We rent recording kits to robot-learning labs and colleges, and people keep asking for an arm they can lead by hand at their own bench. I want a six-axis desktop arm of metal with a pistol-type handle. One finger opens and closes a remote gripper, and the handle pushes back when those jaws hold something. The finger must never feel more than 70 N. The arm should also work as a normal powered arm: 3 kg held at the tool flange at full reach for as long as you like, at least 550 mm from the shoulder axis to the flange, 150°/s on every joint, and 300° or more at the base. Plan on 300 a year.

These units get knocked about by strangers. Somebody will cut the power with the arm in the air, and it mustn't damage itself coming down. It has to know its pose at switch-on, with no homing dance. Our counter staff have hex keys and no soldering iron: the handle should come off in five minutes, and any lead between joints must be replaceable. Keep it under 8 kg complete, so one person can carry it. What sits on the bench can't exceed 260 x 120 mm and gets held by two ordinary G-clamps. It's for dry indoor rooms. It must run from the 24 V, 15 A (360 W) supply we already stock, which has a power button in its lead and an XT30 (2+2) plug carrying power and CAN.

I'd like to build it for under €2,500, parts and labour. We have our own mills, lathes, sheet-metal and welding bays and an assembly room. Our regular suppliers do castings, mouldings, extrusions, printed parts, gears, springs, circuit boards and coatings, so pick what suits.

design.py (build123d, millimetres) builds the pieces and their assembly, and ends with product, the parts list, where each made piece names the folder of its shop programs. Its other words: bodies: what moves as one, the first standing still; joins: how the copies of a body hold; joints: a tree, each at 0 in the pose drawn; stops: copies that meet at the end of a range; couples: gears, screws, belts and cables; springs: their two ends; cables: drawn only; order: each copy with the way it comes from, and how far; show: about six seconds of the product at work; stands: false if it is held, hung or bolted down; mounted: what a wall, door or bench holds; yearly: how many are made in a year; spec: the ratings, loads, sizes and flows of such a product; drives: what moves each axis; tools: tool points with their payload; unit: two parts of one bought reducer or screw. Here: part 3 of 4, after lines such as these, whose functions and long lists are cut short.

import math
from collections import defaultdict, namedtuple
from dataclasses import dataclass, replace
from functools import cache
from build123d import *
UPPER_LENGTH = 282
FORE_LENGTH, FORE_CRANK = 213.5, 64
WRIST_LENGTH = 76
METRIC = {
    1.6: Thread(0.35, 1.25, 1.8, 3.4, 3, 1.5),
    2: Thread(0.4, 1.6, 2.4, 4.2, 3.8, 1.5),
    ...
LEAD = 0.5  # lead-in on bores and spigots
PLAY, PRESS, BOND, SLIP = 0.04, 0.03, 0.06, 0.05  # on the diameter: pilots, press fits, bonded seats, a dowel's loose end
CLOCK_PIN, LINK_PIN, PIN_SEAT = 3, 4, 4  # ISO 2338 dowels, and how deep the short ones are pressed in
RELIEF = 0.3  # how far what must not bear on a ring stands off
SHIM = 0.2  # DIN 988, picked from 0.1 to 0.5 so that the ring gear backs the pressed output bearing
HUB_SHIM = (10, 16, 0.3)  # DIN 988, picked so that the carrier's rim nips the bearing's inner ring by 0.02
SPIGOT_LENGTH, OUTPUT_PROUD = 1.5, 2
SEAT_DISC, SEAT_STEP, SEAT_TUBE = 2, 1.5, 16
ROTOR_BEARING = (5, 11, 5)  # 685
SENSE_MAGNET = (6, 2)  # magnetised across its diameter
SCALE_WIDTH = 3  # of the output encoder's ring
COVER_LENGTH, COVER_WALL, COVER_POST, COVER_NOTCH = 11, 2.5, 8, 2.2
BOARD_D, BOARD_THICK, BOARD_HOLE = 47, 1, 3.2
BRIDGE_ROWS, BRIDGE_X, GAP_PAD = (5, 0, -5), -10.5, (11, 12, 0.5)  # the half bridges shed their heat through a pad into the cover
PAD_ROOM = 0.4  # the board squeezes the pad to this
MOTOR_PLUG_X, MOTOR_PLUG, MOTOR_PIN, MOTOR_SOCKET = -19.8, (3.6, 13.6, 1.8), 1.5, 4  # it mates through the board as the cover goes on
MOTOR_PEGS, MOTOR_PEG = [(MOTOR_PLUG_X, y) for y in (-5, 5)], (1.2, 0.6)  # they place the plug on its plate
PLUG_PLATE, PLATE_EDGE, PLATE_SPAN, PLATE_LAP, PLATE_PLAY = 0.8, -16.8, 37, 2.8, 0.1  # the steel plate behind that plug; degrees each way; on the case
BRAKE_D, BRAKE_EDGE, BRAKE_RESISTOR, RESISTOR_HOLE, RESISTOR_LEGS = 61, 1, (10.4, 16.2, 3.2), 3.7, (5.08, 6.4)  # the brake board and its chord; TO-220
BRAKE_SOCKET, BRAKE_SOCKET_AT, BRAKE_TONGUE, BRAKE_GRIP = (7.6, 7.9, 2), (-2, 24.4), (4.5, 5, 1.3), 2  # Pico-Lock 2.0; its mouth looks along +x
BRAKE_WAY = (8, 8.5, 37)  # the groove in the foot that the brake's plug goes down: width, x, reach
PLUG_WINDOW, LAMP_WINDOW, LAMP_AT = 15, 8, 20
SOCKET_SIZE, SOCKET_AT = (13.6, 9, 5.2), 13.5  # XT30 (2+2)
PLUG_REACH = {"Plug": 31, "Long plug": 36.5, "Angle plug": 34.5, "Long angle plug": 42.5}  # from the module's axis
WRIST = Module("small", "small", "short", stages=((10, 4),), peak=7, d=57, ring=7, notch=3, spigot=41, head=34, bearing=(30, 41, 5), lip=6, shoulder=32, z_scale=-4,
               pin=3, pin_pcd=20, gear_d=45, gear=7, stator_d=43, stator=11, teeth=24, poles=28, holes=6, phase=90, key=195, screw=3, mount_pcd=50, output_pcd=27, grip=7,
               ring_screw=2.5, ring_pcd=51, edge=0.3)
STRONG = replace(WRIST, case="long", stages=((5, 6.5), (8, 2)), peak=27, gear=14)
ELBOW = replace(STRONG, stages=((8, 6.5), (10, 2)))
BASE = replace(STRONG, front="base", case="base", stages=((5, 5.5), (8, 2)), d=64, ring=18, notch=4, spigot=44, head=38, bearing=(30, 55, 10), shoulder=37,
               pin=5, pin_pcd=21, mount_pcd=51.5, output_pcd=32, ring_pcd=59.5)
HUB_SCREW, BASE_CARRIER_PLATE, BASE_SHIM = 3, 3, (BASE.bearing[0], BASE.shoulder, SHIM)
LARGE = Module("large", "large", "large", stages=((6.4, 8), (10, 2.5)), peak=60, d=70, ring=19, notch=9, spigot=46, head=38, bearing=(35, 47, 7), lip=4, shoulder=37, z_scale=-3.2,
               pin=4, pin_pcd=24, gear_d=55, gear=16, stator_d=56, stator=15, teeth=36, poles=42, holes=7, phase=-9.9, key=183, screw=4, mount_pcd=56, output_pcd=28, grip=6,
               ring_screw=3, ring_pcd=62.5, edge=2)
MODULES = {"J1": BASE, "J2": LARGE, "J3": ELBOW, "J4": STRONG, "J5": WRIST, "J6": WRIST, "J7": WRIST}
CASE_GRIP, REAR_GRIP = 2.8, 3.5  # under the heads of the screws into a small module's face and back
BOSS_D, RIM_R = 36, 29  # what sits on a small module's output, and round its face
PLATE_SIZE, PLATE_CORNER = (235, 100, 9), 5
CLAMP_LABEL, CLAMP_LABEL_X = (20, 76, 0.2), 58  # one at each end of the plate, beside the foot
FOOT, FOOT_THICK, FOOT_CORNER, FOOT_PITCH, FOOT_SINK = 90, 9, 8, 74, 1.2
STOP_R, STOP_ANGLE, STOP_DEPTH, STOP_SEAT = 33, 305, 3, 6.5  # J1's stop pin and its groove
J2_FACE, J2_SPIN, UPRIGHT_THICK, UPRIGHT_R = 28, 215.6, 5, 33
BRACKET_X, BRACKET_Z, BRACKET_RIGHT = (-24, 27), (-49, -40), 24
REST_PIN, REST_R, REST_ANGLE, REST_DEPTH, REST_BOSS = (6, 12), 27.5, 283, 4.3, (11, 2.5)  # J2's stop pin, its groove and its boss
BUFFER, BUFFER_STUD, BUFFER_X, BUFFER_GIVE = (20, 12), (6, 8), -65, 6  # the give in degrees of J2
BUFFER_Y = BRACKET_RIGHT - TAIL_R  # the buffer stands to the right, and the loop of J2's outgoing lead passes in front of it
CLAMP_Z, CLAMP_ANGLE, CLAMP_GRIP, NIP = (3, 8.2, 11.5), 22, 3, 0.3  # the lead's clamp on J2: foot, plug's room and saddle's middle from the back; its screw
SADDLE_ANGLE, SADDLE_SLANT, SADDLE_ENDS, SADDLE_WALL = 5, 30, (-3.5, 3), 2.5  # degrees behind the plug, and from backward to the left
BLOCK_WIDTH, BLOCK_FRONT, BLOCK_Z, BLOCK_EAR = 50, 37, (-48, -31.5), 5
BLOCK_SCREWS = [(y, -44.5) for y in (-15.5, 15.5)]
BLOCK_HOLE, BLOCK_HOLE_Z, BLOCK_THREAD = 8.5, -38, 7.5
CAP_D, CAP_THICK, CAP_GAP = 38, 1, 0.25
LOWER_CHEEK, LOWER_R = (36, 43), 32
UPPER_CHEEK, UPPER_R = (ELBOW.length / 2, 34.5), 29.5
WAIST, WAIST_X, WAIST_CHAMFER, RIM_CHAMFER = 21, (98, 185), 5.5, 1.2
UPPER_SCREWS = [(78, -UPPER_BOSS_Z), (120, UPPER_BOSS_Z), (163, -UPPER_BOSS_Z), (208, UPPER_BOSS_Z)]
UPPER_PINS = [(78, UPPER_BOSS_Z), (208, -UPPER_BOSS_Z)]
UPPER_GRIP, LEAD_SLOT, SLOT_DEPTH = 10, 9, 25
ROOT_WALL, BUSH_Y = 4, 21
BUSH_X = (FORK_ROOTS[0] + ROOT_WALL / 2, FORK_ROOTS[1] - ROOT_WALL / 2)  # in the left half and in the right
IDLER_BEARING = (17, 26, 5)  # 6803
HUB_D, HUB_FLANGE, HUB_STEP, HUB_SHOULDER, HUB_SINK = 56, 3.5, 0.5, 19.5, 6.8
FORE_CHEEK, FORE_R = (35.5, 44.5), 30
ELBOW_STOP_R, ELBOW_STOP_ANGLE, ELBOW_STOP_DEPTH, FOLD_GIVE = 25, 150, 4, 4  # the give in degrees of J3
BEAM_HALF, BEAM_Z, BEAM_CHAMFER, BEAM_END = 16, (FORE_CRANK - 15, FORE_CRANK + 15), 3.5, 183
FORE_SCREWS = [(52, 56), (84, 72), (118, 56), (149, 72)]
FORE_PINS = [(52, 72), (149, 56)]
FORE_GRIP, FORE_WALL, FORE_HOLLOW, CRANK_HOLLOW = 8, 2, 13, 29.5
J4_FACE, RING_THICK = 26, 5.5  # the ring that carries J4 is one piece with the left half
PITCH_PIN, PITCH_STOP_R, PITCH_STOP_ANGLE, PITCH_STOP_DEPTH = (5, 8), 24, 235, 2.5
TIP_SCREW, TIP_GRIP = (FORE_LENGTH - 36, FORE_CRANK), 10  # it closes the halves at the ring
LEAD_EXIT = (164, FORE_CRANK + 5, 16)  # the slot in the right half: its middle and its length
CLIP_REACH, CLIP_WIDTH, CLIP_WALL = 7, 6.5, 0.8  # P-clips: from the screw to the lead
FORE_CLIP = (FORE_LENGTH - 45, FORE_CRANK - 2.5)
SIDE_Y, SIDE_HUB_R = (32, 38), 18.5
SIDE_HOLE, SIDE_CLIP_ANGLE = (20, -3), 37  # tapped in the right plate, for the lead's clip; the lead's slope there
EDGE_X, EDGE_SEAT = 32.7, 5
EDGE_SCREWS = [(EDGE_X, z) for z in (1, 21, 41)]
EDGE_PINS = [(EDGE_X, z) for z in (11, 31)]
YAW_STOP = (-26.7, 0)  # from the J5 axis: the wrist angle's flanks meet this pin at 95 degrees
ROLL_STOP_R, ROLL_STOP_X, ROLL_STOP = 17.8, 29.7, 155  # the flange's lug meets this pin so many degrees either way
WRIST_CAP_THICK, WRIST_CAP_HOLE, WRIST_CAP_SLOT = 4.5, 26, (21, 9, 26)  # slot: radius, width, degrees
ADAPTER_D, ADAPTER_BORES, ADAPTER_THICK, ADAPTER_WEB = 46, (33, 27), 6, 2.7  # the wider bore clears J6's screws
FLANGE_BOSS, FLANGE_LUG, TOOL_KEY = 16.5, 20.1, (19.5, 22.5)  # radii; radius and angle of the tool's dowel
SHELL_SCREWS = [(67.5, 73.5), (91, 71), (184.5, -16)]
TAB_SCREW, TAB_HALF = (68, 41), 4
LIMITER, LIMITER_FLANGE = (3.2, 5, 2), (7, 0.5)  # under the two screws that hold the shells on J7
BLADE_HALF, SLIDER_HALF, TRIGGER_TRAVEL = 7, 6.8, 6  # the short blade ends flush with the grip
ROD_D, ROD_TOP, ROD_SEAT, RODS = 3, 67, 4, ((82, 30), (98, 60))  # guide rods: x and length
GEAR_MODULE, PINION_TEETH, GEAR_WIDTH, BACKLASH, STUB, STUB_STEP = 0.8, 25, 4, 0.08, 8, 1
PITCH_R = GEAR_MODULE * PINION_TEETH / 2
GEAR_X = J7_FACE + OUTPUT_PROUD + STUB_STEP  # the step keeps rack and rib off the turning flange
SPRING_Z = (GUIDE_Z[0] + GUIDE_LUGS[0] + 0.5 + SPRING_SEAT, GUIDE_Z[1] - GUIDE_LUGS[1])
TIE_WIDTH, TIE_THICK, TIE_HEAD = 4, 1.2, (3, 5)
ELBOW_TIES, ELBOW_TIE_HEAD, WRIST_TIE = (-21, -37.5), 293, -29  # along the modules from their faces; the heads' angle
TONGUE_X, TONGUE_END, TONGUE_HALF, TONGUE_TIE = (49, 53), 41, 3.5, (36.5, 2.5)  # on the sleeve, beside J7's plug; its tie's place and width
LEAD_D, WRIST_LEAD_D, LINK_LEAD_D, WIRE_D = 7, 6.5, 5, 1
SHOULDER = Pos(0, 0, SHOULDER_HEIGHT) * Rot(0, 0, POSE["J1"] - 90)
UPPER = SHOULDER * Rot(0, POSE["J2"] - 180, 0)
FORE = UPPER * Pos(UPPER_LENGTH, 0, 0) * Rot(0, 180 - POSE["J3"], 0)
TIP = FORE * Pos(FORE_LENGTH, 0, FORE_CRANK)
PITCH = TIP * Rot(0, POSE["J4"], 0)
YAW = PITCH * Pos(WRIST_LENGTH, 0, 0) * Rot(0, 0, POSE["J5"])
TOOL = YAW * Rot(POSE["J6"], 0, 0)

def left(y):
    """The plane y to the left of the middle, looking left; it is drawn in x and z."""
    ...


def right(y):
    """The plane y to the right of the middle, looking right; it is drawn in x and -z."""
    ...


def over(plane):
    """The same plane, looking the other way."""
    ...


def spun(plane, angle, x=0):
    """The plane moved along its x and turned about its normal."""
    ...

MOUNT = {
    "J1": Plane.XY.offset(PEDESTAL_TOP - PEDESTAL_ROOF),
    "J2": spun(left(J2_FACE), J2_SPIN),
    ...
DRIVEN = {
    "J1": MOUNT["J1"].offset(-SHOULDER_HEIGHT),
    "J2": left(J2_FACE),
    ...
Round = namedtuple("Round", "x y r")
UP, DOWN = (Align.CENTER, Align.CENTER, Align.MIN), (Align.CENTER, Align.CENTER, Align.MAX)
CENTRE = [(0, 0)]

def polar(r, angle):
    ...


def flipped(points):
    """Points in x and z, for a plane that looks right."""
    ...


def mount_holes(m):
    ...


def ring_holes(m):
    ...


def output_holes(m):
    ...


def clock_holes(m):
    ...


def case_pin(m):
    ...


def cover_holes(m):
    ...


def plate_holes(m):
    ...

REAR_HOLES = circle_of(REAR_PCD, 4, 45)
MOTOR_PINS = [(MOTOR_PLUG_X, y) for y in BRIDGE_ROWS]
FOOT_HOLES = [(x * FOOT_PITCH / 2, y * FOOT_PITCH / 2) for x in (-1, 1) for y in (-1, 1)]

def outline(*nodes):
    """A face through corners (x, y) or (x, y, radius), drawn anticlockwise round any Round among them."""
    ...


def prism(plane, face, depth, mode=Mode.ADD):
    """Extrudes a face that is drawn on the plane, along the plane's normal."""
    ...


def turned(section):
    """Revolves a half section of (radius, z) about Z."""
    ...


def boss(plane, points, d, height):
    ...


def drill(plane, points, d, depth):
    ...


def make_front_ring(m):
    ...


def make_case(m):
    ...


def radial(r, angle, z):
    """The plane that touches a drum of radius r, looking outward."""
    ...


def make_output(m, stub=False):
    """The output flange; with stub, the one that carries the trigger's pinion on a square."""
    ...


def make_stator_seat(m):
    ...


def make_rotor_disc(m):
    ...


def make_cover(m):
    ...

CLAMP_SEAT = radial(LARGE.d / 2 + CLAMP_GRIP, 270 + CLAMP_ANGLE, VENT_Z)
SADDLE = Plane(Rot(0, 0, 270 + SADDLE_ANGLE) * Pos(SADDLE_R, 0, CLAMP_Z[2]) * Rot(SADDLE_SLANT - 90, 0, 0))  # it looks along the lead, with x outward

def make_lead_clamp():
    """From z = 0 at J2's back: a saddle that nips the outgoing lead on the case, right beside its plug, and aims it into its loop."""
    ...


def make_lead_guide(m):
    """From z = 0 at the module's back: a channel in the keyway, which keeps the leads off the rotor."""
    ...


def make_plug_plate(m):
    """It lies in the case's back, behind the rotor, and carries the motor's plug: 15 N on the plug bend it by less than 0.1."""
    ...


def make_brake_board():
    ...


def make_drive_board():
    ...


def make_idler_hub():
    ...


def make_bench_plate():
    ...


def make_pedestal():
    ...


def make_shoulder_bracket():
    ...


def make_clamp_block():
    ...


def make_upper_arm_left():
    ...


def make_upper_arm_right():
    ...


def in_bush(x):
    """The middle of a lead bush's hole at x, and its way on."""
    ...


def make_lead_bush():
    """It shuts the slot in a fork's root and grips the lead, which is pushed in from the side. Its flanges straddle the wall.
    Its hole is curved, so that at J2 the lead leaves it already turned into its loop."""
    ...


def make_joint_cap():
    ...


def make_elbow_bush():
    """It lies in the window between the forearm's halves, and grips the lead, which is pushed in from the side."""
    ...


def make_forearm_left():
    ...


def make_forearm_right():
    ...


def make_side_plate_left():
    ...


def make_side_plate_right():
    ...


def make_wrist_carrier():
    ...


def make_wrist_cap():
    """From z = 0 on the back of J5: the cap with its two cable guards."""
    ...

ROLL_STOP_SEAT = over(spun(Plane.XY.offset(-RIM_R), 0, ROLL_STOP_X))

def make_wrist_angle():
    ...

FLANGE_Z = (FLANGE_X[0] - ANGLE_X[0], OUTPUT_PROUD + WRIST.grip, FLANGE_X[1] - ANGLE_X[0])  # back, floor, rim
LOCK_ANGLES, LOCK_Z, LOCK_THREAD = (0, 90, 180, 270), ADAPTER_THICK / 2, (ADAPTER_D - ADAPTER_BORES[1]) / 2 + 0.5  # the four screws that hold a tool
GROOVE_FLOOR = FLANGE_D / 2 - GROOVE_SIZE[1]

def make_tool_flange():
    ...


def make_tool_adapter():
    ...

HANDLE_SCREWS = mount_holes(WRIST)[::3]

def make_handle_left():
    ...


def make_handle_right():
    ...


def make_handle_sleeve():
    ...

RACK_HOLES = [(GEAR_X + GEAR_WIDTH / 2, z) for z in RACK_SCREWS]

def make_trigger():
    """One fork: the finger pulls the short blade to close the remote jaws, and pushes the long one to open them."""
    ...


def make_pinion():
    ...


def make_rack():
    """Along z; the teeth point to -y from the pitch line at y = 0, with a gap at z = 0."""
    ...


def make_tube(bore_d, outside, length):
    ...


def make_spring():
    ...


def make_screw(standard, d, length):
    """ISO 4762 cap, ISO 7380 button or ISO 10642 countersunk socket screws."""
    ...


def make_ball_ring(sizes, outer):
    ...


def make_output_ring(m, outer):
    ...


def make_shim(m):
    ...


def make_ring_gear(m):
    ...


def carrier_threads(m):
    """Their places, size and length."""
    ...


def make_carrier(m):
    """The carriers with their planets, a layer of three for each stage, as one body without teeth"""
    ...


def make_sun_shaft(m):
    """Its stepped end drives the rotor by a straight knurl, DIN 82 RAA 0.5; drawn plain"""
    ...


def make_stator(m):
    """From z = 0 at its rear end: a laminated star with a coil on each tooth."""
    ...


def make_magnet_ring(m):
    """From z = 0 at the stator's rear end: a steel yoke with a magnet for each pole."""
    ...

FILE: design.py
@cache
def make_sense_magnet():
    with BuildPart() as magnet:
        Cylinder(SENSE_MAGNET[0] / 2, SENSE_MAGNET[1], align=UP)
    return magnet.part


def make_scale_ring(m):
    return make_tube(m.head + BOND, m.head + 2, SCALE_WIDTH)


@cache
def make_read_head():
    with BuildPart() as reader:
        Box(4.5, 3.8, 3, align=(Align.MIN, Align.CENTER, Align.MIN))
    return reader.part


@cache
def make_socket():
    """XT30 (2+2) board socket, right-angled; its mouth looks along +y, and it hangs under z = 0."""
    wide, deep, high = SOCKET_SIZE
    with BuildPart() as socket:
        Box(wide, deep, high, align=(Align.CENTER, Align.MIN, Align.MAX))
        prism(right(deep), Pos(0, high / 2) * plug_key(), -6, Mode.SUBTRACT)
    return socket.part


@cache
def make_lamp():
    """Status lamp under the board's edge, with a light pipe out to the window."""
    with BuildPart() as lamp:
        Box(WRIST.d / 2 - LAMP_AT - 0.3, 6, 1.8, align=(Align.MIN, Align.CENTER, Align.MAX))
        fillet(lamp.edges().filter_by(Axis.Z).group_by(Axis.X)[-1], 2)
    return lamp.part


@cache
def make_service_socket():
    with BuildPart() as socket:
        Box(6, 6.5, 1.9, align=(Align.MIN, Align.CENTER, Align.MIN))
        with Locations((6, 0, 0.4)):
            Box(3, 5.3, 1.1, align=(Align.MAX, Align.CENTER, Align.MIN), mode=Mode.SUBTRACT)
    return socket.part


def plug_key(tight=0):
    x, y = 6 + tight / 2, 1.8 + tight / 2
    return outline((-x, -y), (x - 1.2, -y), (x, 1.2 - y), (x, y), (-x, y))


@cache
def make_plug(kind):
    """XT30 (2+2) lead plug, drawn from its socket's origin. An angle plug's lead leaves its flat side, along the module; J2's outgoing one is moulded in at its clamp's slant."""
    wide, deep, high = SOCKET_SIZE
    with BuildPart() as plug:
        with BuildSketch(right(deep)), Locations((0, high / 2)):
            RectangleRounded(wide, high - 0.2, 1)
        extrude(amount=PLUG_REACH[kind] - SOCKET_AT - deep)
        chamfer(plug.faces().sort_by(Axis.Y)[-1].edges(), 0.5)
        prism(right(deep), Pos(0, high / 2) * plug_key(PRESS), -5.8)
    return plug.part


@cache
def make_motor_plug():
    """From z = 0 on the board's underside: three phase pins, which pass through the board; without its four signal pins"""
    wide, long, high = MOTOR_PLUG
    roof = COVER_LENGTH - COVER_POST
    with BuildPart() as plug:
        with BuildSketch(Plane.XY.offset(roof)), Locations((MOTOR_PLUG_X, 0)):
            SlotOverall(long, wide, rotation=90)
        extrude(amount=-high)
        boss(over(Plane.XY.offset(roof)), MOTOR_PINS, MOTOR_PIN, roof + MOTOR_SOCKET - 0.5)
        boss(Plane.XY.offset(roof), MOTOR_PEGS, *MOTOR_PEG)
    return plug.part


@cache
def make_motor_socket():
    with BuildPart() as socket:
        with BuildSketch(), Locations((MOTOR_PLUG_X, 0)):
            SlotOverall(MOTOR_PLUG[1], MOTOR_PLUG[0], rotation=90)
        extrude(amount=-MOTOR_SOCKET)
        drill(Plane.XY, MOTOR_PINS, MOTOR_PIN + SLIP, MOTOR_SOCKET)
    return socket.part


@cache
def make_brake_socket():
    long, _, high = BRAKE_SOCKET
    with BuildPart() as socket:
        Box(*BRAKE_SOCKET, align=UP)
        with Locations((long / 2, 0, high / 2)):
            Box(BRAKE_TONGUE[0] + 0.2, *BRAKE_TONGUE[1:], align=(Align.MAX, Align.CENTER, Align.CENTER), mode=Mode.SUBTRACT)
    return socket.part


@cache
def make_brake_plug():
    """Drawn from its socket's origin, without its latch"""
    (long, _, high), (deep, wide, thick) = BRAKE_SOCKET, BRAKE_TONGUE
    with BuildPart() as plug:
        with Locations((long / 2, 0, high / 2)):
            Box(deep, wide + PRESS, thick + PRESS, align=(Align.MAX, Align.CENTER, Align.CENTER))
            Box(BRAKE_GRIP, wide + 1, high - 0.2, align=(Align.MIN, Align.CENTER, Align.CENTER))
    return plug.part


@cache
def make_brake_resistor():
    """About its screw; its legs lie on the brake board."""
    (wide, long, high), (pitch, leg) = BRAKE_RESISTOR, RESISTOR_LEGS
    with BuildPart() as resistor:
        with Locations((0, -RESISTOR_HOLE, 0)):
            Box(wide, long, high, align=(Align.CENTER, Align.MIN, Align.MIN))
        with Locations((0, long - RESISTOR_HOLE, BOARD_THICK)), GridLocations(pitch, 0, 2, 1):
            Box(0.8, leg, 0.5, align=(Align.CENTER, Align.MIN, Align.MIN))
        drill(Plane.XY.offset(high), CENTRE, BOARD_HOLE, high)
    return resistor.part


@cache
def make_clamp_label():
    with BuildPart() as label:
        Box(*CLAMP_LABEL, align=UP)
    return label.part


@cache
def make_gap_pad():
    with BuildPart() as pad:
        Box(*GAP_PAD[:2], PAD_ROOM, align=DOWN)
    return pad.part


@cache
def make_tie(leads, head):
    """A nylon cable tie round a small module. It nips the leads, each (angle, diameter), on the case; head: the angle of its lock."""
    r = WRIST.d / 2
    with BuildPart() as tie:
        for grow, mode in ((TIE_THICK, Mode.ADD), (0, Mode.SUBTRACT)):
            rounds = [node for angle, d in leads for node in (Round(0, 0, r + grow), Round(*polar(r + d / 2 - NIP, angle), d / 2 + grow))]
            prism(Plane.XY, outline(*rounds), TIE_WIDTH, mode)
        with PolarLocations(r + 0.5, 1, head):
            Box(*TIE_HEAD, TIE_WIDTH, align=(Align.MIN, Align.CENTER, Align.MIN))
    return tie.part


@cache
def make_handle_tie():
    """Round the sleeve's tongue and the lead behind it."""
    (x0, x1), lead, width = TONGUE_X, LINK_LEAD_D / 2, TONGUE_TIE[1]
    with BuildPart() as tie:
        with BuildSketch() as inside:
            add(outline(Round(x0 - lead + NIP, 0, lead), (x0, -TONGUE_HALF), (x1, -TONGUE_HALF), (x1, TONGUE_HALF), (x0, TONGUE_HALF)))
        prism(Plane.XY, offset(inside.sketch, 1, mode=Mode.PRIVATE), width)
        extrude(inside.sketch, amount=width, mode=Mode.SUBTRACT)
        with Locations(((x0 + x1) / 2, TONGUE_HALF + 0.5)):
            Box(x1 - x0, TIE_HEAD[0], width, align=(Align.CENTER, Align.MIN, Align.MIN))
    return tie.part


@cache
def make_lead_clip():
    """A nylon P-clip about its screw; the lead runs along x."""
    r = (LINK_LEAD_D - NIP) / 2
    loop = Plane((CLIP_WIDTH / 2, CLIP_REACH, r + CLIP_WALL), z_dir=(1, 0, 0))
    with BuildPart() as clip:
        prism(Plane.XY, outline(Round(0, 0, CLIP_WIDTH / 2), (CLIP_WIDTH / 2, CLIP_REACH), (-CLIP_WIDTH / 2, CLIP_REACH)), 2 * CLIP_WALL)
        boss(over(loop), CENTRE, 2 * (r + CLIP_WALL), CLIP_WIDTH)
        drill(loop, CENTRE, 2 * r, CLIP_WIDTH)
        drill(Plane.XY.offset(2 * CLIP_WALL), CENTRE, METRIC[3].clear, 2 * CLIP_WALL)
    return clip.part


@cache
def make_buffer():
    (d, high), (stud, long) = BUFFER, BUFFER_STUD
    with BuildPart() as buffer:
        turned([(0, -long), (stud / 2 - LEAD, -long), (stud / 2, LEAD - long), (stud / 2, 0), (d / 2, 0), (d / 2, high, 2), (0, high)])
    return buffer.part


# ---------------------------------------------------------------- copies, and the order in which they go in
places, bodies, joins = defaultdict(list), {"base": []}, []
JOINT_LINKS = {  # the link that carries each module and the link that it drives, with their frames
    "J1": ("base", Location(), "shoulder", SHOULDER),
    "J2": ("shoulder", SHOULDER, "upper arm", UPPER),
    "J3": ("upper arm", UPPER, "forearm", FORE),
    "J4": ("forearm", TIP, "wrist", PITCH),
    "J5": ("wrist", PITCH, "wrist angle", YAW),
    "J6": ("wrist angle", YAW, "tool", TOOL),
    "J7": ("tool", TOOL, "pinion", TOOL),
}
FACE = {j: links[1] * MOUNT[j].location for j, links in JOINT_LINKS.items()}
OUTPUT = {j: links[3] * DRIVEN[j].location for j, links in JOINT_LINKS.items()}
BACK = {j: FACE[j] * Pos(0, 0, -m.length) for j, m in MODULES.items()}
TURNED_OVER = Rot(180, 0, 0)

LEAD_BUSHES = (UPPER * Pos(BUSH_X[0], 0, 0) * TURNED_OVER, UPPER * Pos(BUSH_X[1], 0, 0))
KINDS = {"J1": "Long plug", "J2": "Long angle plug", "J3": "Plug", "J4": "Plug", "J5": "Angle plug", "J6": "Angle plug", "J7": "Plug"}
PLUGS = {(j, side): kind for j, kind in KINDS.items() for side in (1, -1)} | {("J3", 1): "Angle plug"}
unit = {j: {} for j in MODULES}  # each module's copies, by their part in it


def point(frame, x=0, y=0, z=0):
    return [round(v, 3) for v in (frame * Pos(x, y, z)).position]


def way(frame, x=0, y=0, z=0):
    return [round(v, 6) for v in ((frame * Pos(x, y, z)).position - frame.position).normalized()]


def copies(piece, body, *where):
    first = len(places[piece]) + 1
    places[piece] += where
    names = [f"{piece}-{first + k}" for k in range(len(where))]
    bodies.setdefault(body, []).extend(names)
    return names


def put(names, frame=None, towards=(0, 0, 1), travel=30):
    """A step of the order; the pieces come from the side towards, in the frame."""
    return {"put": names, "from": way(frame, *towards), "travel": travel} if frame else {"put": names}


def fit(piece, body, frame, towards=None, travel=30):
    return put(copies(piece, body, frame), frame if towards else None, towards, travel)


def fasten(piece, body, frame, points, travel=25, to=None, how="press"):
    """Screws, pins or inserts at points of the frame's plane, from its +z."""
    names = copies(piece, body, *[frame * Pos(*p) for p in points])
    joins.extend([name, to, how] for name in names if to)
    return put(names, frame, travel=travel)


def group(name, steps, frame, towards, travel):
    return [{"group": name, "steps": steps}, put([f"@{name}"], frame, towards, travel)]


def bearing(piece, frame, inner, outer, towards, travel=12):
    """inner and outer: the body of each ring and the copy that it is pressed onto, if any."""
    names = []
    for ring, (body, seat) in (("inner", inner), ("outer", outer)):
        names += copies(f"{piece} {ring} ring", body, frame)
        if seat:
            joins.append([names[-1], seat, "press"])
    return put(names, frame, towards, travel)


def module(j):
    """The steps that build one joint module."""
    m, face, out, back, has = MODULES[j], FACE[j], OUTPUT[j], BACK[j], unit[j]
    fixed, _, driven, _ = JOINT_LINKS[j]
    rotor, size, behind = f"{j} rotor", m.size, (0, 0, -1)
    motor, board = face * Pos(0, 0, m.z_rotor), back * Pos(0, 0, COVER_POST)
    for part, piece, body, frame in (
        ("case", f"Case {m.case}", fixed, face),
        ("ring", f"Front ring {m.front}", fixed, face),
        ("seat", f"Stator seat {size}", fixed, face * Pos(0, 0, m.z_seat)),
        ("stator", f"Stator {size}", fixed, motor),
        ("gear", f"Ring gear {m.name}", fixed, face),
        ("reader", "Encoder head", fixed, face * Rot(0, 0, m.key) * Pos(m.lip_bore / 2, 0, m.z_scale)),
        ("guide", f"Lead guide {m.front}", fixed, back),
        ("plate", f"Plug plate {size}", fixed, back * Pos(0, 0, COVER_LENGTH)),
        ("motor plug", "Motor plug", fixed, board),
        ("cover", f"Rear cover {m.front}", fixed, back),
        ("pad", "Gap pad", fixed, board * Pos(BRIDGE_X, 0, 0)),
        ("motor socket", "Motor socket", fixed, board),
        ("board", "Drive board", fixed, board),
        ("lamp", "Lamp", fixed, board * Pos(LAMP_AT, 0, 0)),
        ("service", "Service socket", fixed, board * Pos(LAMP_AT, 0, BOARD_THICK)),
        ("output", "Trigger output" if j == "J7" else f"Output flange {m.front}", driven, out),
        ("carrier", f"Planet carrier {m.name}", driven, out),
        ("scale", f"Encoder ring {m.scale}", driven, out * Pos(0, 0, m.z_scale)),
        ("sun", f"Sun shaft {m.name}", rotor, face),
        ("disc", f"Rotor disc {size}", rotor, motor),
        ("magnets", f"Magnet ring {size}", rotor, motor),
        ("sense", "Sense magnet", rotor, motor * Pos(0, 0, -1.5 - SENSE_MAGNET[1])),
    ):
        (has[part],) = copies(piece, body, frame)
    has["sockets"] = copies("Socket", fixed, *[socket_place(j, side) for side in (1, -1)])
    # The round seats are bonded with retaining compound; those of the ring gear and the stator seat take the reactions.
    # The carrier's pins drive by their form; retaining compound (Loctite 638) fills the play that their pitch needs, and bears 52 MPa at most.
    for a, b, how in (("seat", "case", "glue"), ("gear", "case", "glue"), ("stator", "seat", "glue"), ("reader", "ring", "glue"), ("scale", "output", "glue"),
                      ("carrier", "output", "glue"), ("disc", "sun", "press"), ("magnets", "disc", "glue"), ("sense", "disc", "glue"),
                      ("guide", "case", "glue"), ("motor plug", "plate", "glue"), ("pad", "cover", "glue")):
        joins.append([has[a], has[b], how])
    under_board = [*has["sockets"], has["motor socket"], has["lamp"]]
    joins.extend([part, has["board"], "solder"] for part in (*under_board, has["service"]))
    ring_screw = {"small": "Screw M2.5x10", "base": "Screw M2.5x20", "large": "Screw M3x16"}[m.front]
    ring, output = [put([has["ring"]]), put([has["reader"]], face, travel=10)], [put([has["output"]]), put([has["scale"]], face, travel=12)]
    if j == "J7":
        top = OUTPUT_PROUD + STUB_STEP + GEAR_WIDTH
        centre = [fit("Pinion", driven, out * Pos(0, 0, top - GEAR_WIDTH), (0, 0, 1), 10),
                  fasten("Washer M5", driven, out * Pos(0, 0, top), CENTRE),
                  fasten("Screw M5x20", driven, out * Pos(0, 0, top + WASHER[2]), CENTRE)]
    else:
        ring.append(fasten("Dowel 3x8", fixed, face * Pos(0, 0, -PIN_SEAT), case_pin(m), 10, has["ring"]))
        output.append(fasten("Dowel 3x8", driven, out * Pos(0, 0, OUTPUT_PROUD - PIN_SEAT), clock_holes(m), 10, has["output"]))
        holes, d, _ = carrier_threads(m)
        centre = [fasten(f"Screw M{d}x12", driven, out * Pos(0, 0, m.z_screw), holes)]
    hub_shim = fit("Base hub shim" if m is BASE else "Hub shim", driven, out * Pos(0, 0, m.z_carrier), behind, 10)
    if m is BASE:
        in_case, reducer = put([has["gear"]], face, travel=20), [has["carrier"]]
    else:
        in_case, reducer = fit(f"Shim {size}", fixed, face * Pos(0, 0, m.z_seat + SEAT_DISC - SHIM), (0, 0, 1), 45), [has["gear"], has["carrier"]]
    return [
        put([has["case"]]),
        *group(f"{j} stator seat", [
            put([has["seat"]]),
            *[bearing("Rotor bearing", face * Pos(0, 0, m.z_seat - k * ROTOR_BEARING[2]), (rotor, None), (fixed, has["seat"]), behind) for k in (1, 2)],
        ], face, (0, 0, 1), 45),
        put([has["stator"]], face, behind, 25),
        # The rotor is pressed on while the case is open, with an anvil on the sun's tip; the brittle magnet follows.
        put([has["sun"]], face, travel=45),
        *group(f"{j} rotor", [put([has["disc"]]), put([has["magnets"]], face, travel=10)], face, behind, 25),
        put([has["sense"]], face, behind, 8),
        in_case,
        # The carrier's screws draw it home in the output flange before the compound on its pins cures.
        *group(f"{j} front", [
            *ring,
            bearing(f"Output bearing {m.front}", face * Pos(0, 0, m.z_gear), (driven, None), (fixed, has["ring"]), behind, 20),
            *group(f"{j} output", output, face, (0, 0, 1), 20),
            hub_shim,
            put(reducer, face, behind, 20),
            *centre,
        ], face, (0, 0, 1), 25),
        fasten(ring_screw, fixed, face * Pos(0, 0, -m.notch), ring_holes(m)),
        put([has["guide"]], face, behind, 25),
        *group(f"{j} plug plate", [put([has["plate"]]), put([has["motor plug"]], face, behind, 8)], face, behind, 10),
        fasten("Screw M1.6x4", fixed, back * Pos(0, 0, COVER_LENGTH) * TURNED_OVER, plate_holes(m), 10),
        *group(f"{j} cover", [
            put([has["cover"]]),
            put([has["pad"]], face, travel=8),
            *group(f"{j} board", [put([has["board"]]), put(under_board, face, behind, 8), put([has["service"]], face, travel=8)], face, (0, 0, 1), 15),
            fasten("Button screw M3x4", fixed, board * Pos(0, 0, BOARD_THICK), REAR_HOLES[::2]),
        ], face, behind, 15),
        fasten("Screw M2x12", fixed, back * Pos(0, 0, COVER_NOTCH) * TURNED_OVER, cover_holes(m)),
    ]


def socket_place(j, side):
    return BACK[j] * Rot(0, 0, 90 - 90 * side) * Pos(0, SOCKET_AT, COVER_POST)


def plug_in(j, *sides):
    steps = [fit(PLUGS[j, side], JOINT_LINKS[j][0], socket_place(j, side), (0, 1, 0), 7) for side in sides]
    joins.extend([step["put"][0], unit[j]["sockets"][side < 0], "press"] for step, side in zip(steps, sides))
    return steps


def case_screws(j):
    return fasten("Screw M3x8", JOINT_LINKS[j][0], FACE[j] * Pos(0, 0, CASE_GRIP), mount_holes(MODULES[j]))


def output_screws(j):
    m = MODULES[j]
    return fasten(f"Screw M{m.screw}x12", JOINT_LINKS[j][2], OUTPUT[j] * Pos(0, 0, OUTPUT_PROUD + m.grip), output_holes(m))


def idler(j):
    fixed, _, driven, _ = JOINT_LINKS[j]
    hub = fit("Idler hub", fixed, BACK[j] * TURNED_OVER, (0, 0, 1), 10)
    return [hub, fasten("Countersunk screw M3x8", fixed, BACK[j] * TURNED_OVER * Pos(0, 0, HUB_FLANGE), REAR_HOLES)]


def cap(body, frame, on):
    """A cap on self-adhesive foil; it is prised off to reach the screws."""
    step = fit("Joint cap", body, frame * Pos(0, 0, -CAP_THICK), (0, 0, 1), 10)
    joins.append([step["put"][0], on, "glue"])
    return step


def tie(piece, body, frame, on):
    (name,) = copies(piece, body, frame)
    joins.append([name, on, "tie"])
    return {"put": [name], "in_place": "tied"}


def clip(body, frame):
    return [fit("Lead clip", body, frame, (0, 0, 1), 10), fasten("Screw M3x6", body, frame * Pos(0, 0, 2 * CLIP_WALL), CENTRE, 10)]


def brake_plug():
    step = fit("Brake plug", "base", BRAKE_OUTLET, (1, 0, 0), BRAKE_TONGUE[0] + 1)
    joins.append([step["put"][0], "Brake socket-1", "press"])
    return step


def at(frame, plane, z=0):
    return frame * plane.location * Pos(0, 0, z)


LEFT, RIGHT, ABOVE, BELOW, AHEAD = (0, -1, 0), (0, 1, 0), (0, 0, 1), (0, 0, -1), (1, 0, 0)
WASHER, SMALL_WASHER = (5.3, 10, 1), (3.2, 7, 0.5)  # ISO 7089 M5 and M3
BRAKE = BACK["J1"] * TURNED_OVER
BRAKE_OUTLET = BRAKE * Pos(*BRAKE_SOCKET_AT, BOARD_THICK)
FORE_CLIP_SEAT = at(FORE, right(BEAM_HALF)) * Pos(flipped([FORE_CLIP])[0])
SIDE_CLIP_SEAT = at(PITCH, right(SIDE_Y[1])) * Pos(flipped([SIDE_HOLE])[0]) * Rot(0, 0, 180 - SIDE_CLIP_ANGLE)
ELBOW_BACK = spun(right(UPPER_CHEEK[0]), 0, UPPER_LENGTH)
order = [
    fit("Bench plate", "base", Location()),
    fasten("Clamp label", "base", Pos(0, 0, PLATE_SIZE[2]), [(-CLAMP_LABEL_X, 0), (CLAMP_LABEL_X, 0)], 10, "Bench plate-1", "glue"),
    *group("pedestal", [
        fit("Pedestal", "base", Location()),
        *group("J1", [
            *module("J1"),
            *group("brake", [
                fit("Brake board", "base", BRAKE),
                fasten("Brake resistor", "base", BRAKE, REAR_HOLES[2:], 10, "Brake board-1", "solder"),
                fasten("Brake socket", "base", BRAKE_OUTLET, CENTRE, 10, "Brake board-1", "solder"),
            ], BRAKE, ABOVE, 10),
            fasten("Button screw M3x5", "base", BRAKE * Pos(0, 0, BOARD_THICK), REAR_HOLES[:2]),
            fasten("Washer M3", "base", BRAKE * Pos(0, 0, BRAKE_RESISTOR[2]), REAR_HOLES[2:]),
            fasten("Button screw M3x8", "base", BRAKE * Pos(0, 0, BRAKE_RESISTOR[2] + SMALL_WASHER[2]), REAR_HOLES[2:]),
        ], Location(), BELOW, 75),
        case_screws("J1"),
        *plug_in("J1", -1),
        brake_plug(),
    ], Location(), ABOVE, 30),
    fasten("Base screw", "base", Pos(0, 0, PLATE_SIZE[2] + FOOT_THICK - FOOT_SINK), FOOT_HOLES),
    *group("shoulder bracket", [
        fit("Shoulder bracket", "shoulder", SHOULDER),
        fasten("Stop pin", "shoulder", at(SHOULDER, over(Plane.XY.offset(BRACKET_Z[0])), -STOP_SEAT), [polar(STOP_R, -STOP_ANGLE)], 12, "Shoulder bracket-1"),
        fasten("Rest pin", "shoulder", at(SHOULDER, left(J2_FACE)), [polar(REST_R, REST_ANGLE)], 12, "Shoulder bracket-1"),
    ], SHOULDER, ABOVE, 20),
    output_screws("J1"),
    fasten("Rest buffer", "shoulder", SHOULDER * Pos(BUFFER_X, BUFFER_Y, BRACKET_Z[1]), CENTRE, 12),
    *group("J2", module("J2") + idler("J2"), SHOULDER, RIGHT, 60),
    fasten("Button screw M4x12", "shoulder", FACE["J2"] * Pos(0, 0, UPRIGHT_THICK), mount_holes(LARGE)),
    *plug_in("J2", -1),
    fit("Lead clamp", "shoulder", BACK["J2"], (0, -1, 0), 15),
    fasten("Button screw M3x8", "shoulder", at(BACK["J2"], CLAMP_SEAT), CENTRE, 12),
    *group("left half of the upper arm", [
        fit("Upper arm left", "upper arm", UPPER),
        fasten("Dowel 4x12", "upper arm", at(UPPER, right(-6)), flipped(UPPER_PINS), 15, "Upper arm left-1"),
        fasten("Rest pin", "upper arm", at(UPPER, spun(right(-UPPER_CHEEK[0]), 0, UPPER_LENGTH), -REST_PIN[1]), [polar(ELBOW_STOP_R, -ELBOW_STOP_ANGLE)], 15, "Upper arm left-1"),
        fit("Lead bush", "upper arm", LEAD_BUSHES[0], LEFT),
        *group("J3", module("J3"), UPPER, RIGHT, 35),
        case_screws("J3"),
        *plug_in("J3", 1, -1),
        *[tie("Elbow tie", "upper arm", FACE["J3"] * Pos(0, 0, z), unit["J3"]["case"]) for z in ELBOW_TIES],
    ], UPPER, LEFT, 40),
    output_screws("J2"),
    *group("right half of the upper arm", [
        fit("Upper arm right", "upper arm", UPPER),
        fit("Lead bush", "upper arm", LEAD_BUSHES[1], LEFT),
        bearing("Idler bearing", at(UPPER, right(LOWER_CHEEK[0])), ("shoulder", None), ("upper arm", "Upper arm right-1"), BELOW),
        bearing("Idler bearing", at(UPPER, ELBOW_BACK, UPPER_CHEEK[1] - UPPER_CHEEK[0] - IDLER_BEARING[2]), ("forearm", None), ("upper arm", "Upper arm right-1"), ABOVE),
    ], UPPER, RIGHT, 45),
    fasten("Screw M4x20", "upper arm", at(UPPER, right(UPPER_GRIP)), flipped(UPPER_SCREWS), 45),
    fasten("Screw M3x8", "upper arm", at(UPPER, ELBOW_BACK, REAR_GRIP), REAR_HOLES),
    {"put": plug_in("J2", 1)[0]["put"], "path": [[far * v for v in way(BACK["J2"], *towards)] for far, towards in ((13, RIGHT), (1.3, (-1, 0, 0)), (15, RIGHT))]},
    fit("Clamp block", "shoulder", SHOULDER, AHEAD),
    fasten("Screw M4x12", "shoulder", at(SHOULDER, Plane.YZ, BRACKET_X[1] + 6), BLOCK_SCREWS),
    *group("left half of the forearm", [
        fit("Forearm left", "forearm", FORE),
        fasten("Dowel 4x12", "forearm", at(FORE, right(-6)), flipped(FORE_PINS), 15, "Forearm left-1"),
        fasten("Pitch stop pin", "forearm", at(TIP, right(-J4_FACE), -PITCH_PIN[1]), [polar(PITCH_STOP_R, -PITCH_STOP_ANGLE)], 15, "Forearm left-1"),
    ], FORE, LEFT, 40),
    output_screws("J3"),
    fit("Elbow bush", "forearm", FORE, RIGHT, 20),
    fit("Forearm right", "forearm", FORE, RIGHT, 40),
    fasten("Screw M3x16", "forearm", at(FORE, right(FORE_GRIP)), flipped(FORE_SCREWS), 35),
    fasten("Screw M4x20", "forearm", at(FORE, left(TIP_GRIP)), [TIP_SCREW], 45),
    *group("J4", module("J4") + idler("J4"), TIP, RIGHT, 60),
    case_screws("J4"),
    {"put": plug_in("J4", -1)[0]["put"], "path": [[13 * v for v in way(FACE["J4"], *LEFT)], [30 * v for v in way(TIP, *RIGHT)]]},
    *clip("forearm", FORE_CLIP_SEAT),
    fit("Side plate left", "wrist", PITCH, LEFT),
    output_screws("J4"),
    {"group": "wrist", "steps": [
        fit("Wrist carrier", "wrist", PITCH),
        fasten("Dowel 3x8", "wrist", at(PITCH, left(SIDE_Y[0] - EDGE_SEAT)), EDGE_PINS, 10, "Wrist carrier-1"),
        fasten("Dowel 3x8", "wrist", at(PITCH, right(SIDE_Y[0] - EDGE_SEAT)), flipped(EDGE_PINS), 10, "Wrist carrier-1"),
        fasten("Stop pin", "wrist", FACE["J5"], [YAW_STOP], 12, "Wrist carrier-1"),
        *group("J5", module("J5"), PITCH, ABOVE, 20),
        case_screws("J5"),
        *group("wrist angle", [
            fit("Wrist angle", "wrist angle", YAW),
            fasten("Roll stop pin", "wrist angle", at(YAW, ROLL_STOP_SEAT, ROLL_STOP_R - RIM_R), CENTRE, 15, "Wrist angle-1"),
        ], YAW, BELOW, 30),
        output_screws("J5"),
        {"group": "J6", "steps": module("J6")},
        {"put": ["@J6"], "path": [[7 * v for v in way(YAW, -1, 0, 0)], [70 * v for v in way(YAW, *BELOW)]]},
        case_screws("J6"),
    ]},
    {"put": ["@wrist"], "path": [[3.5 * v for v in way(PITCH, *RIGHT)], [40 * v for v in way(PITCH, *AHEAD)]]},
    fasten("Button screw M3x10", "wrist", at(PITCH, left(SIDE_Y[1] - 1.7)), EDGE_SCREWS),
    *group("right side plate", [
        fit("Side plate right", "wrist", PITCH),
        bearing("Idler bearing", at(PITCH, right(SIDE_Y[0])), ("forearm", None), ("wrist", "Side plate right-1"), BELOW),
    ], PITCH, RIGHT, 20),
    fasten("Button screw M3x10", "wrist", at(PITCH, right(SIDE_Y[1] - 1.7)), flipped(EDGE_SCREWS)),
    *plug_in("J5", 1, -1),
    *clip("wrist", SIDE_CLIP_SEAT),
    *plug_in("J6", 1, -1),
    tie("Wrist tie", "wrist angle", FACE["J6"] * Pos(0, 0, WRIST_TIE), unit["J6"]["case"]),
    fit("Wrist cap", "wrist", BACK["J5"] * TURNED_OVER, ABOVE, 40),
    fasten("Screw M3x6", "wrist", BACK["J5"] * TURNED_OVER * Pos(0, 0, WRIST_CAP_THICK - 2.5), REAR_HOLES),
    fit("Tool flange", "tool", OUTPUT["J6"], ABOVE),
    output_screws("J6"),
    *group("handle", [
        *module("J7"),
        *group("tool adapter", [
            fit("Tool adapter", "tool", OUTPUT["J6"] * Pos(0, 0, FLANGE_Z[1])),
            fasten("Dowel 3x8", "tool", OUTPUT["J6"] * Pos(0, 0, FLANGE_Z[0] + RELIEF), [polar(*TOOL_KEY)], 12, "Tool adapter-1"),
        ], OUTPUT["J6"], BELOW, 10),
        fasten("Screw M3x6", "tool", BACK["J7"] * TURNED_OVER * Pos(0, 0, ADAPTER_WEB), REAR_HOLES),
        *plug_in("J7", 1),
        fit("Handle sleeve", "tool", TOOL, AHEAD, 50),
        tie("Handle tie", "tool", at(TOOL, right(TONGUE_TIE[0])), "Handle sleeve-1"),
        *group("right shell", [
            fit("Handle right", "tool", TOOL),
            fasten("Insert M3", "tool", at(TOOL, Plane.XZ), SHELL_SCREWS, 10, "Handle right-1"),
            *group("trigger", [
                fit("Trigger", "trigger", TOOL),
                fit("Rack", "trigger", TOOL * Pos(GEAR_X, PITCH_R, 0), RIGHT, 10),
                fasten("Screw M2x20", "trigger", at(TOOL, left(SLIDER_HALF)), RACK_HOLES),
                fit("Trigger spring", "tool", TOOL * Pos(RODS[1][0], 0, SPRING_Z[0]), LEFT, 15),
                *[fit(name, "tool", TOOL * Pos(x, 0, ROD_TOP - length), ABOVE, 60) for name, (x, length) in zip(("Short guide rod", "Long guide rod"), RODS)],
            ], TOOL, LEFT, 25),
        ], TOOL, RIGHT, 40),
        *group("left shell", [
            fit("Handle left", "tool", TOOL),
            fasten("Insert M3", "tool", at(TOOL, right(-TAB_HALF)), flipped([TAB_SCREW]), 10, "Handle left-1"),
        ], TOOL, LEFT, 40),
        fasten("Screw M3x12", "tool", at(TOOL, left(7)), SHELL_SCREWS),
        fasten("Screw M3x16", "tool", at(TOOL, right(TAB_HALF + 3)), flipped([TAB_SCREW]), 30),
        *[fasten("Limiter", "tool", FACE["J7"], [hole], 12, shell) for hole, shell in zip(HANDLE_SCREWS, ("Handle right-1", "Handle left-1"))],
        fasten("Button screw M3x8", "tool", FACE["J7"] * Pos(0, 0, LIMITER[2] + LIMITER_FLANGE[1]), HANDLE_SCREWS),
    ], TOOL, AHEAD, 15),
    *[fasten("Button screw M3x8", "tool", at(OUTPUT["J6"], radial(GROOVE_FLOOR, angle, FLANGE_Z[1] + LOCK_Z)), CENTRE, 12) for angle in LOCK_ANGLES],
    cap("upper arm", at(UPPER, left(LOWER_CHEEK[1])), "Upper arm left-1"),
    cap("upper arm", at(UPPER, right(LOWER_CHEEK[1])), "Upper arm right-1"),
    cap("forearm", at(FORE, left(FORE_CHEEK[1])), "Forearm left-1"),
    cap("forearm", at(FORE, right(FORE_CHEEK[1])), "Forearm right-1"),
]


# ---------------------------------------------------------------- leads
def run(body, frame, *stations):
    """Stations of a lead on one body: a point and the way on, in the frame."""
    return [[body, point(frame, *p), way(frame, *d)] for p, d in stations]


def plug_end(j, side, leaving, towards=(0, 1, 0)):
    d = towards if leaving else tuple(-v for v in towards)
    return run(JOINT_LINKS[j][0], socket_place(j, side), ((0, PLUG_REACH[PLUGS[j, side]] - SOCKET_AT, -SOCKET_SIZE[2] / 2), d))


def angle_end(j, side, leaving, d):
    """A lead of the diameter d at an angle plug: it lies along the module."""
    return run(JOINT_LINKS[j][0], socket_place(j, side), ((0, (MODULES[j].d + d) / 2 - SOCKET_AT, -0.1), ABOVE if leaving else BELOW))


def tied(j, side, z, d, leaving):
    """A lead under a module's tie."""
    return run(JOINT_LINKS[j][0], FACE[j], ((0, side * (MODULES[j].d + d) / 2, z + TIE_WIDTH / 2), ABOVE if leaving else BELOW))


def clipped(body, seat):
    """A lead through a P-clip, against the clip's x."""
    return run(body, seat, *[((x, CLIP_REACH, (LINK_LEAD_D - NIP) / 2 + CLIP_WALL), (-1, 0, 0)) for x in (CLIP_WIDTH / 2, -CLIP_WIDTH / 2)])


def lead(d, *runs):
    return {"d": d, "finish": "black rubber", "through": [station for r in runs for station in r]}


def saddled():
    """J2's outgoing lead, from its plug's flat side to the mouth of its clamp."""
    at_plug = (COVER_POST - 0.1 - CLAMP_Z[2]) / math.sin(math.radians(SADDLE_SLANT))
    return run("shoulder", at(BACK["J2"], SADDLE), *[((0, 0, z), ABOVE) for z in (at_plug, SADDLE_ENDS[1])])


def bushed(place):
    """A lead through a bush of the upper arm."""
    return run("upper arm", place, in_bush(-3), in_bush(3))

def module_leads(j):
    """The output encoder's lead, the three phases and the winding's thermistor, behind the lead guide to the motor's plug."""
    m, body = MODULES[j], JOINT_LINKS[j][0]
    frame, r, roof = FACE[j] * Rot(0, 0, m.key), m.key_to - 0.6, COVER_LENGTH - m.length
    middle = PLATE_EDGE * math.tan(math.radians(m.key))
    wires = []
    for k, (d, finish) in enumerate([(0.8, "grey plastic"), *[(WIRE_D, "copper")] * 3, (0.8, "white plastic")]):
        y = k - 2
        if k:
            start = [((0.42 * m.stator_d, y, m.z_seat - SEAT_STEP), (1, 0, 0.3)), ((r - 2.2, y, m.z_seat - 0.6), AHEAD), ((r, y, m.z_seat - 2.7), BELOW)]
        else:  # potted in the front ring
            start = [((m.lip_bore / 2 + 4.5, 0, m.z_scale + 2), AHEAD), ((r - 0.6, 0, m.z_scale - 1), BELOW), ((r - 0.6, 0, -m.ring), BELOW), ((r, y, m.z_seat), BELOW)]
        behind = run(body, frame, *start, ((r, y, roof + 0.7), BELOW), ((r - 2.2, y, roof - 1.4), (-1, 0, 0)))
        wires.append({"d": d, "finish": finish, "through": behind + run(body, FACE[j], ((MOTOR_PLUG_X - 1, middle - y, roof - 1.1), (1, 0.3, 0)))})
    return wires


def brake_leads():
    """Two cores of 0.5 mm2, crimped into J1's front plug with its lead: down the groove in the foot to the brake's plug, with slack to draw it."""
    (x, y, under), plug = point(BRAKE_OUTLET, BRAKE_SOCKET[0] / 2 + BRAKE_GRIP, 0, BRAKE_SOCKET[2] / 2), socket_place("J1", -1).position.Z - SOCKET_SIZE[2] / 2
    middle, wall, low = BRAKE_WAY[1], 2.7 - BRAKE_WAY[2], under - 2
    return [{"d": 1.4, "finish": "black rubber", "through": run(
        "base", Location(), ((x, y + k, under), AHEAD), ((x + 10, y + 5.5, low + k), (1, 0.4, 0)), ((x + 15, y + 1, low + k), (-0.5, -1, 0)),
        ((middle + 1.5 + k, wall + 3.2, low + k), (-0.6, -1, 0.3)), ((middle + 1 + k, wall, under + 4), ABOVE), ((SOCKET_SIZE[0] / 2, wall, plug + k), (-1, 0, 0.6)))} for k in (-1, 1)]


# Supply: one rail, 24 V 15 A, from the bench supply through its power button, which cuts all drives, into J1's rear socket on a long plug.
# Each drive board passes 24 V and CAN from one socket to the other; the XT30 (2+2) plugs and 1.5 mm2 cores bear 15 A.
# On each board: the motor's three half bridges (14 A peak, all off on a fault or reset), the rotor's angle chip, the lamp,
# and the inputs of the output encoder and of the thermistors on winding and bridge, which turn the current down when hot.
# J7's board also has a comparator on its phase currents, which latches its half bridges off at 0.34 A without any software.
# The controller slows all joints together to keep their draw to 340 W.
# The brake board, behind the power button, burns what the motors give back: from 26.5 V it puts two resistors on J1's back, 98 W, across the rail.
# CAN ends in 120 ohms at the host's adapter and in J7's plug. No holding brakes, no fans: with the supply off the arm sinks.
# Leads: J1 to J2, J2 to J3, J3 to J4, J4 to J5 (spliced into J4's plug), J5 to J6, J6 to the trigger drive J7.
# Each is four loose FEP cores in a braid, and bends as its 2 mm cores do. Each can be unplugged at both ends.
# No loop that flexes pulls on a plug of the arm: the block, a clamp, bush, tie or clip grips it at both ends; only J1's lies on the foot.
# Between its clamp and its bush, J2's outgoing lead hangs behind the module in a loop of 147, which bends on a radius of 18 or more over all of J2's travel.
# It is a high-flex robot lead, to be rated for 10 million cycles on that radius: class 6 cores of 0.05 strands, laid with a short pitch, and marked for both grips.
LOOP, LOOP_R, LOOP_ANGLES = SHOULDER * Pos(-45, -13.5, -3) * Rot(0, -63, 0) * Rot(15, 0, 0), 20, range(155, 240, 28)  # its turn
LOOP_RISE = ((-36, -31, 8), (0.3, 0.5, 1))  # over the upright's rim
# Between its two clips, J5's lead stands out in a loop of 160, which bends on 4 diameters or more over all of J4's travel.
PITCH_LOOP = (((-83, 42, 1), (0, 1, 0.4)), ((-58, 64, 9), AHEAD))
cables = [
    lead(LEAD_D, plug_end("J1", -1, True, (0.8, 1, 0)),
         run("base", Location(), ((-15, -75, 27), (-0.7, -1, 0.1)), ((-30, -106, 42), (0.1, -1, 1)), ((-18.5, -116.5, 64), (0.9, 0, 1))),
         run("shoulder", Location(), ((8.5, -90.5, 82), (0.25, 1, 0.05))),
         run("shoulder", SHOULDER, ((BLOCK_FRONT, 0, BLOCK_HOLE_Z + 0.5), (-1, 0.1, 0.15)), ((28, 3, -36.9), (-1, 0.7, 0.05)), ((22.2, 14, -33.3), (-0.1, 1, 0.35))),
         angle_end("J2", 1, False, LEAD_D)),
    lead(LINK_LEAD_D, saddled(), run("shoulder", LOOP, *[(polar(LOOP_R, a), polar(1, a + 90)) for a in LOOP_ANGLES]),
         run("upper arm", SHOULDER, LOOP_RISE), bushed(LEAD_BUSHES[0]),
         run("upper arm", UPPER, ((BUSH_X[0] + 20, 5.5 - BUSH_Y, -0.5), (1, 0.6, 0.1)), ((WAIST_X[0], -6, 0), (1, 0.3, 0)), ((WAIST_X[1], 6, 0), (1, 0.3, 0)),
             ((BUSH_X[1] - 16, BUSH_Y - 2, -3.5), (1, 0.3, -0.05))),
         bushed(LEAD_BUSHES[1]), plug_end("J3", -1, False, (0.25, 1, 0.1))),
    lead(LINK_LEAD_D, angle_end("J3", 1, True, LINK_LEAD_D), *[tied("J3", 1, z, LINK_LEAD_D, True) for z in ELBOW_TIES[::-1]],
         run("forearm", FORE, ((-36, -25, 27), (-1, -0.4, 0.1)), ((-62, -27, 39), (-0.1, 0.1, 1)), ((-45, -23, 54), (1, 0.25, 0.25)),
             ((7, 0, FORE_CRANK), (1, 0.05, 0)), ((52, 0, FORE_CRANK), AHEAD), ((146, 3, FORE_CRANK), (1, 0.3, 0)), ((LEAD_EXIT[0], 14.5, LEAD_EXIT[1]), (1, 1, 0.1)), ((175, 24, 66), (1, 0.2, -0.8))),
         plug_end("J4", -1, False, (1, 1, 0.2))),
    lead(LINK_LEAD_D, plug_end("J4", -1, True, (-0.4, 1, 0)), clipped("forearm", FORE_CLIP_SEAT),
         run("forearm", TIP, *PITCH_LOOP),
         clipped("wrist", SIDE_CLIP_SEAT),
         run("wrist", PITCH, ((62, 40, 36), (1, -0.3, 1)), ((WRIST_LENGTH, 31.5, 62), ABOVE)),
         angle_end("J5", -1, False, LINK_LEAD_D)),
    lead(WRIST_LEAD_D, angle_end("J5", 1, True, WRIST_LEAD_D),
         run("wrist", PITCH, ((WRIST_LENGTH, -31.6, 66), BELOW), ((84.5, -33, 42.5), (0.8, -0.1, -1)), ((112, -33.5, 23.5), (1, 0.1, -0.6))),
         run("wrist angle", YAW, ((33, -30, -13.5), (-1, 0.3, -0.7)), ((17, -26, -21), (-1, 0.2, -0.3))), tied("J6", -1, WRIST_TIE, WRIST_LEAD_D, False),
         angle_end("J6", -1, False, WRIST_LEAD_D)),
    lead(LINK_LEAD_D, angle_end("J6", 1, True, LINK_LEAD_D), tied("J6", 1, WRIST_TIE, LINK_LEAD_D, True),
         run("wrist angle", YAW, ((14, 37, 27), (0.35, 1, 0.1)), ((24, 50, 26), (1, 0.1, -0.3)), ((35, 45, 12), (0.3, -0.3, -1))),
         run("tool", TOOL, ((39, 49, -14), (0.2, 0.6, -1)), ((45, 70, -20), (0.2, 0.8, 0.7)), ((46.5, 63, -1), (0, -1, 0.2)), ((TONGUE_X[0] - LINK_LEAD_D / 2, TONGUE_END, 0), LEFT)),
         plug_end("J7", 1, False)),
    *brake_leads(),
    *[wire for j in MODULES for wire in module_leads(j)],
]

# ---------------------------------------------------------------- the product
FASTENERS = {
    **{f"Screw M{d}x{n}": ("ISO4762", d, n) for d, n in ((1.6, 4), (2, 12), (2, 20), (2.5, 10), (2.5, 20), (3, 6), (3, 8), (3, 12), (3, 16), (4, 12), (4, 20), (5, 12), (5, 20))},
    **{f"Button screw M{d}x{n}": ("ISO7380", d, n) for d, n in ((3, 4), (3, 5), (3, 8), (3, 10), (4, 12))},
    "Countersunk screw M3x8": ("ISO10642", 3, 8),
    "Base screw": ("ISO7380", 5, 16),
}


def each(piece, shape=None):
    shape = shape or make_screw(*FASTENERS[piece])
    return [place * shape for place in places[piece]]


if __name__ == "__main__":
    assembly = Compound(children=[
        *each("Bench plate", make_bench_plate()),  # Bench plate
        *each("Pedestal", make_pedestal()),  # Pedestal
        *each("Shoulder bracket", make_shoulder_bracket()),  # Shoulder bracket
        *each("Clamp block", make_clamp_block()),  # Clamp block
        *each("Upper arm left", make_upper_arm_left()),  # Upper arm left
        *each("Upper arm right", make_upper_arm_right()),  # Upper arm right
        *each("Forearm left", make_forearm_left()),  # Forearm left
        *each("Forearm right", make_forearm_right()),  # Forearm right
        *each("Lead bush", make_lead_bush()),  # Lead bush
        *each("Elbow bush", make_elbow_bush()),  # Elbow bush
        *each("Lead clamp", make_lead_clamp()),  # Lead clamp
        *each("Joint cap", make_joint_cap()),  # Joint cap
        *each("Idler hub", make_idler_hub()),  # Idler hub
        *each("Side plate left", make_side_plate_left()),  # Side plate left
        *each("Side plate right", make_side_plate_right()),  # Side plate right
        *each("Wrist carrier", make_wrist_carrier()),  # Wrist carrier
        *each("Wrist cap", make_wrist_cap()),  # Wrist cap
        *each("Wrist angle", make_wrist_angle()),  # Wrist angle
        *each("Tool flange", make_tool_flange()),  # Tool flange
        *each("Tool adapter", make_tool_adapter()),  # Tool adapter
        *each("Handle sleeve", make_handle_sleeve()),  # Handle sleeve
        *each("Handle left", make_handle_left()),  # Handle left
        *each("Handle right", make_handle_right()),  # Handle right
        *each("Trigger", make_trigger()),  # Trigger
        *each("Rack", make_rack()),  # Rack
        *each("Pinion", make_pinion()),  # Pinion
        *each("Drive board", make_drive_board()),  # Drive board
        *each("Brake board", make_brake_board()),  # Brake board
        *each("Lead guide small", make_lead_guide(WRIST)),  # Lead guide small
        *each("Lead guide base", make_lead_guide(BASE)),  # Lead guide base
        *each("Lead guide large", make_lead_guide(LARGE)),  # Lead guide large
        *each("Plug plate small", make_plug_plate(WRIST)),  # Plug plate small
        *each("Plug plate large", make_plug_plate(LARGE)),  # Plug plate large
        *each("Trigger spring", make_spring()),  # Trigger spring
        *each("Trigger output", make_output(WRIST, True)),  # Trigger output
        *each("Front ring small", make_front_ring(WRIST)),  # Front ring small
        *each("Output flange small", make_output(WRIST)),  # Output flange small
        *each("Output bearing small inner ring", make_output_ring(WRIST, False)),  # Output bearing small inner ring
        *each("Output bearing small outer ring", make_output_ring(WRIST, True)),  # Output bearing small outer ring
        *each("Front ring base", make_front_ring(BASE)),  # Front ring base
        *each("Output flange base", make_output(BASE)),  # Output flange base
        *each("Output bearing base inner ring", make_output_ring(BASE, False)),  # Output bearing base inner ring
        *each("Output bearing base outer ring", make_output_ring(BASE, True)),  # Output bearing base outer ring
        *each("Front ring large", make_front_ring(LARGE)),  # Front ring large
        *each("Output flange large", make_output(LARGE)),  # Output flange large
        *each("Output bearing large inner ring", make_output_ring(LARGE, False)),  # Output bearing large inner ring
        *each("Output bearing large outer ring", make_output_ring(LARGE, True)),  # Output bearing large outer ring
        *each("Rear cover small", make_cover(WRIST)),  # Rear cover small
        *each("Rear cover base", make_cover(BASE)),  # Rear cover base
        *each("Stator seat small", make_stator_seat(WRIST)),  # Stator seat small
        *each("Rotor disc small", make_rotor_disc(WRIST)),  # Rotor disc small
        *each("Stator small", make_stator(WRIST)),  # Stator small
        *each("Magnet ring small", make_magnet_ring(WRIST)),  # Magnet ring small
        *each("Encoder ring small", make_scale_ring(WRIST)),  # Encoder ring small
        *each("Shim small", make_shim(WRIST)),  # Shim small
        *each("Rear cover large", make_cover(LARGE)),  # Rear cover large
        *each("Stator seat large", make_stator_seat(LARGE)),  # Stator seat large
        *each("Rotor disc large", make_rotor_disc(LARGE)),  # Rotor disc large
        *each("Stator large", make_stator(LARGE)),  # Stator large
        *each("Magnet ring large", make_magnet_ring(LARGE)),  # Magnet ring large
        *each("Encoder ring large", make_scale_ring(LARGE)),  # Encoder ring large
        *each("Shim large", make_shim(LARGE)),  # Shim large
        *each("Hub shim", make_tube(*HUB_SHIM)),  # Hub shim
        *each("Base hub shim", make_tube(BASE_SHIM[0] + PLAY, *BASE_SHIM[1:])),  # Base hub shim
        *each("Case short", make_case(WRIST)),  # Case short
        *each("Case long", make_case(STRONG)),  # Case long
        *each("Case base", make_case(BASE)),  # Case base
        *each("Case large", make_case(LARGE)),  # Case large
        *each("Ring gear 10:1", make_ring_gear(WRIST)),  # Ring gear 10:1
        *each("Planet carrier 10:1", make_carrier(WRIST)),  # Planet carrier 10:1
        *each("Sun shaft 10:1", make_sun_shaft(WRIST)),  # Sun shaft 10:1
        *each("Ring gear 40:1", make_ring_gear(STRONG)),  # Ring gear 40:1
        *each("Planet carrier 40:1", make_carrier(STRONG)),  # Planet carrier 40:1
        *each("Sun shaft 40:1", make_sun_shaft(STRONG)),  # Sun shaft 40:1
        *each("Ring gear 40:1 base", make_ring_gear(BASE)),  # Ring gear 40:1 base
        *each("Planet carrier 40:1 base", make_carrier(BASE)),  # Planet carrier 40:1 base
        *each("Sun shaft 40:1 base", make_sun_shaft(BASE)),  # Sun shaft 40:1 base
        *each("Ring gear 80:1", make_ring_gear(ELBOW)),  # Ring gear 80:1
        *each("Planet carrier 80:1", make_carrier(ELBOW)),  # Planet carrier 80:1
        *each("Sun shaft 80:1", make_sun_shaft(ELBOW)),  # Sun shaft 80:1
        *each("Ring gear 64:1", make_ring_gear(LARGE)),  # Ring gear 64:1
        *each("Planet carrier 64:1", make_carrier(LARGE)),  # Planet carrier 64:1
        *each("Sun shaft 64:1", make_sun_shaft(LARGE)),  # Sun shaft 64:1
        *each("Rotor bearing inner ring", make_ball_ring(ROTOR_BEARING, False)),  # Rotor bearing inner ring
        *each("Rotor bearing outer ring", make_ball_ring(ROTOR_BEARING, True)),  # Rotor bearing outer ring
        *each("Idler bearing inner ring", make_ball_ring(IDLER_BEARING, False)),  # Idler bearing inner ring
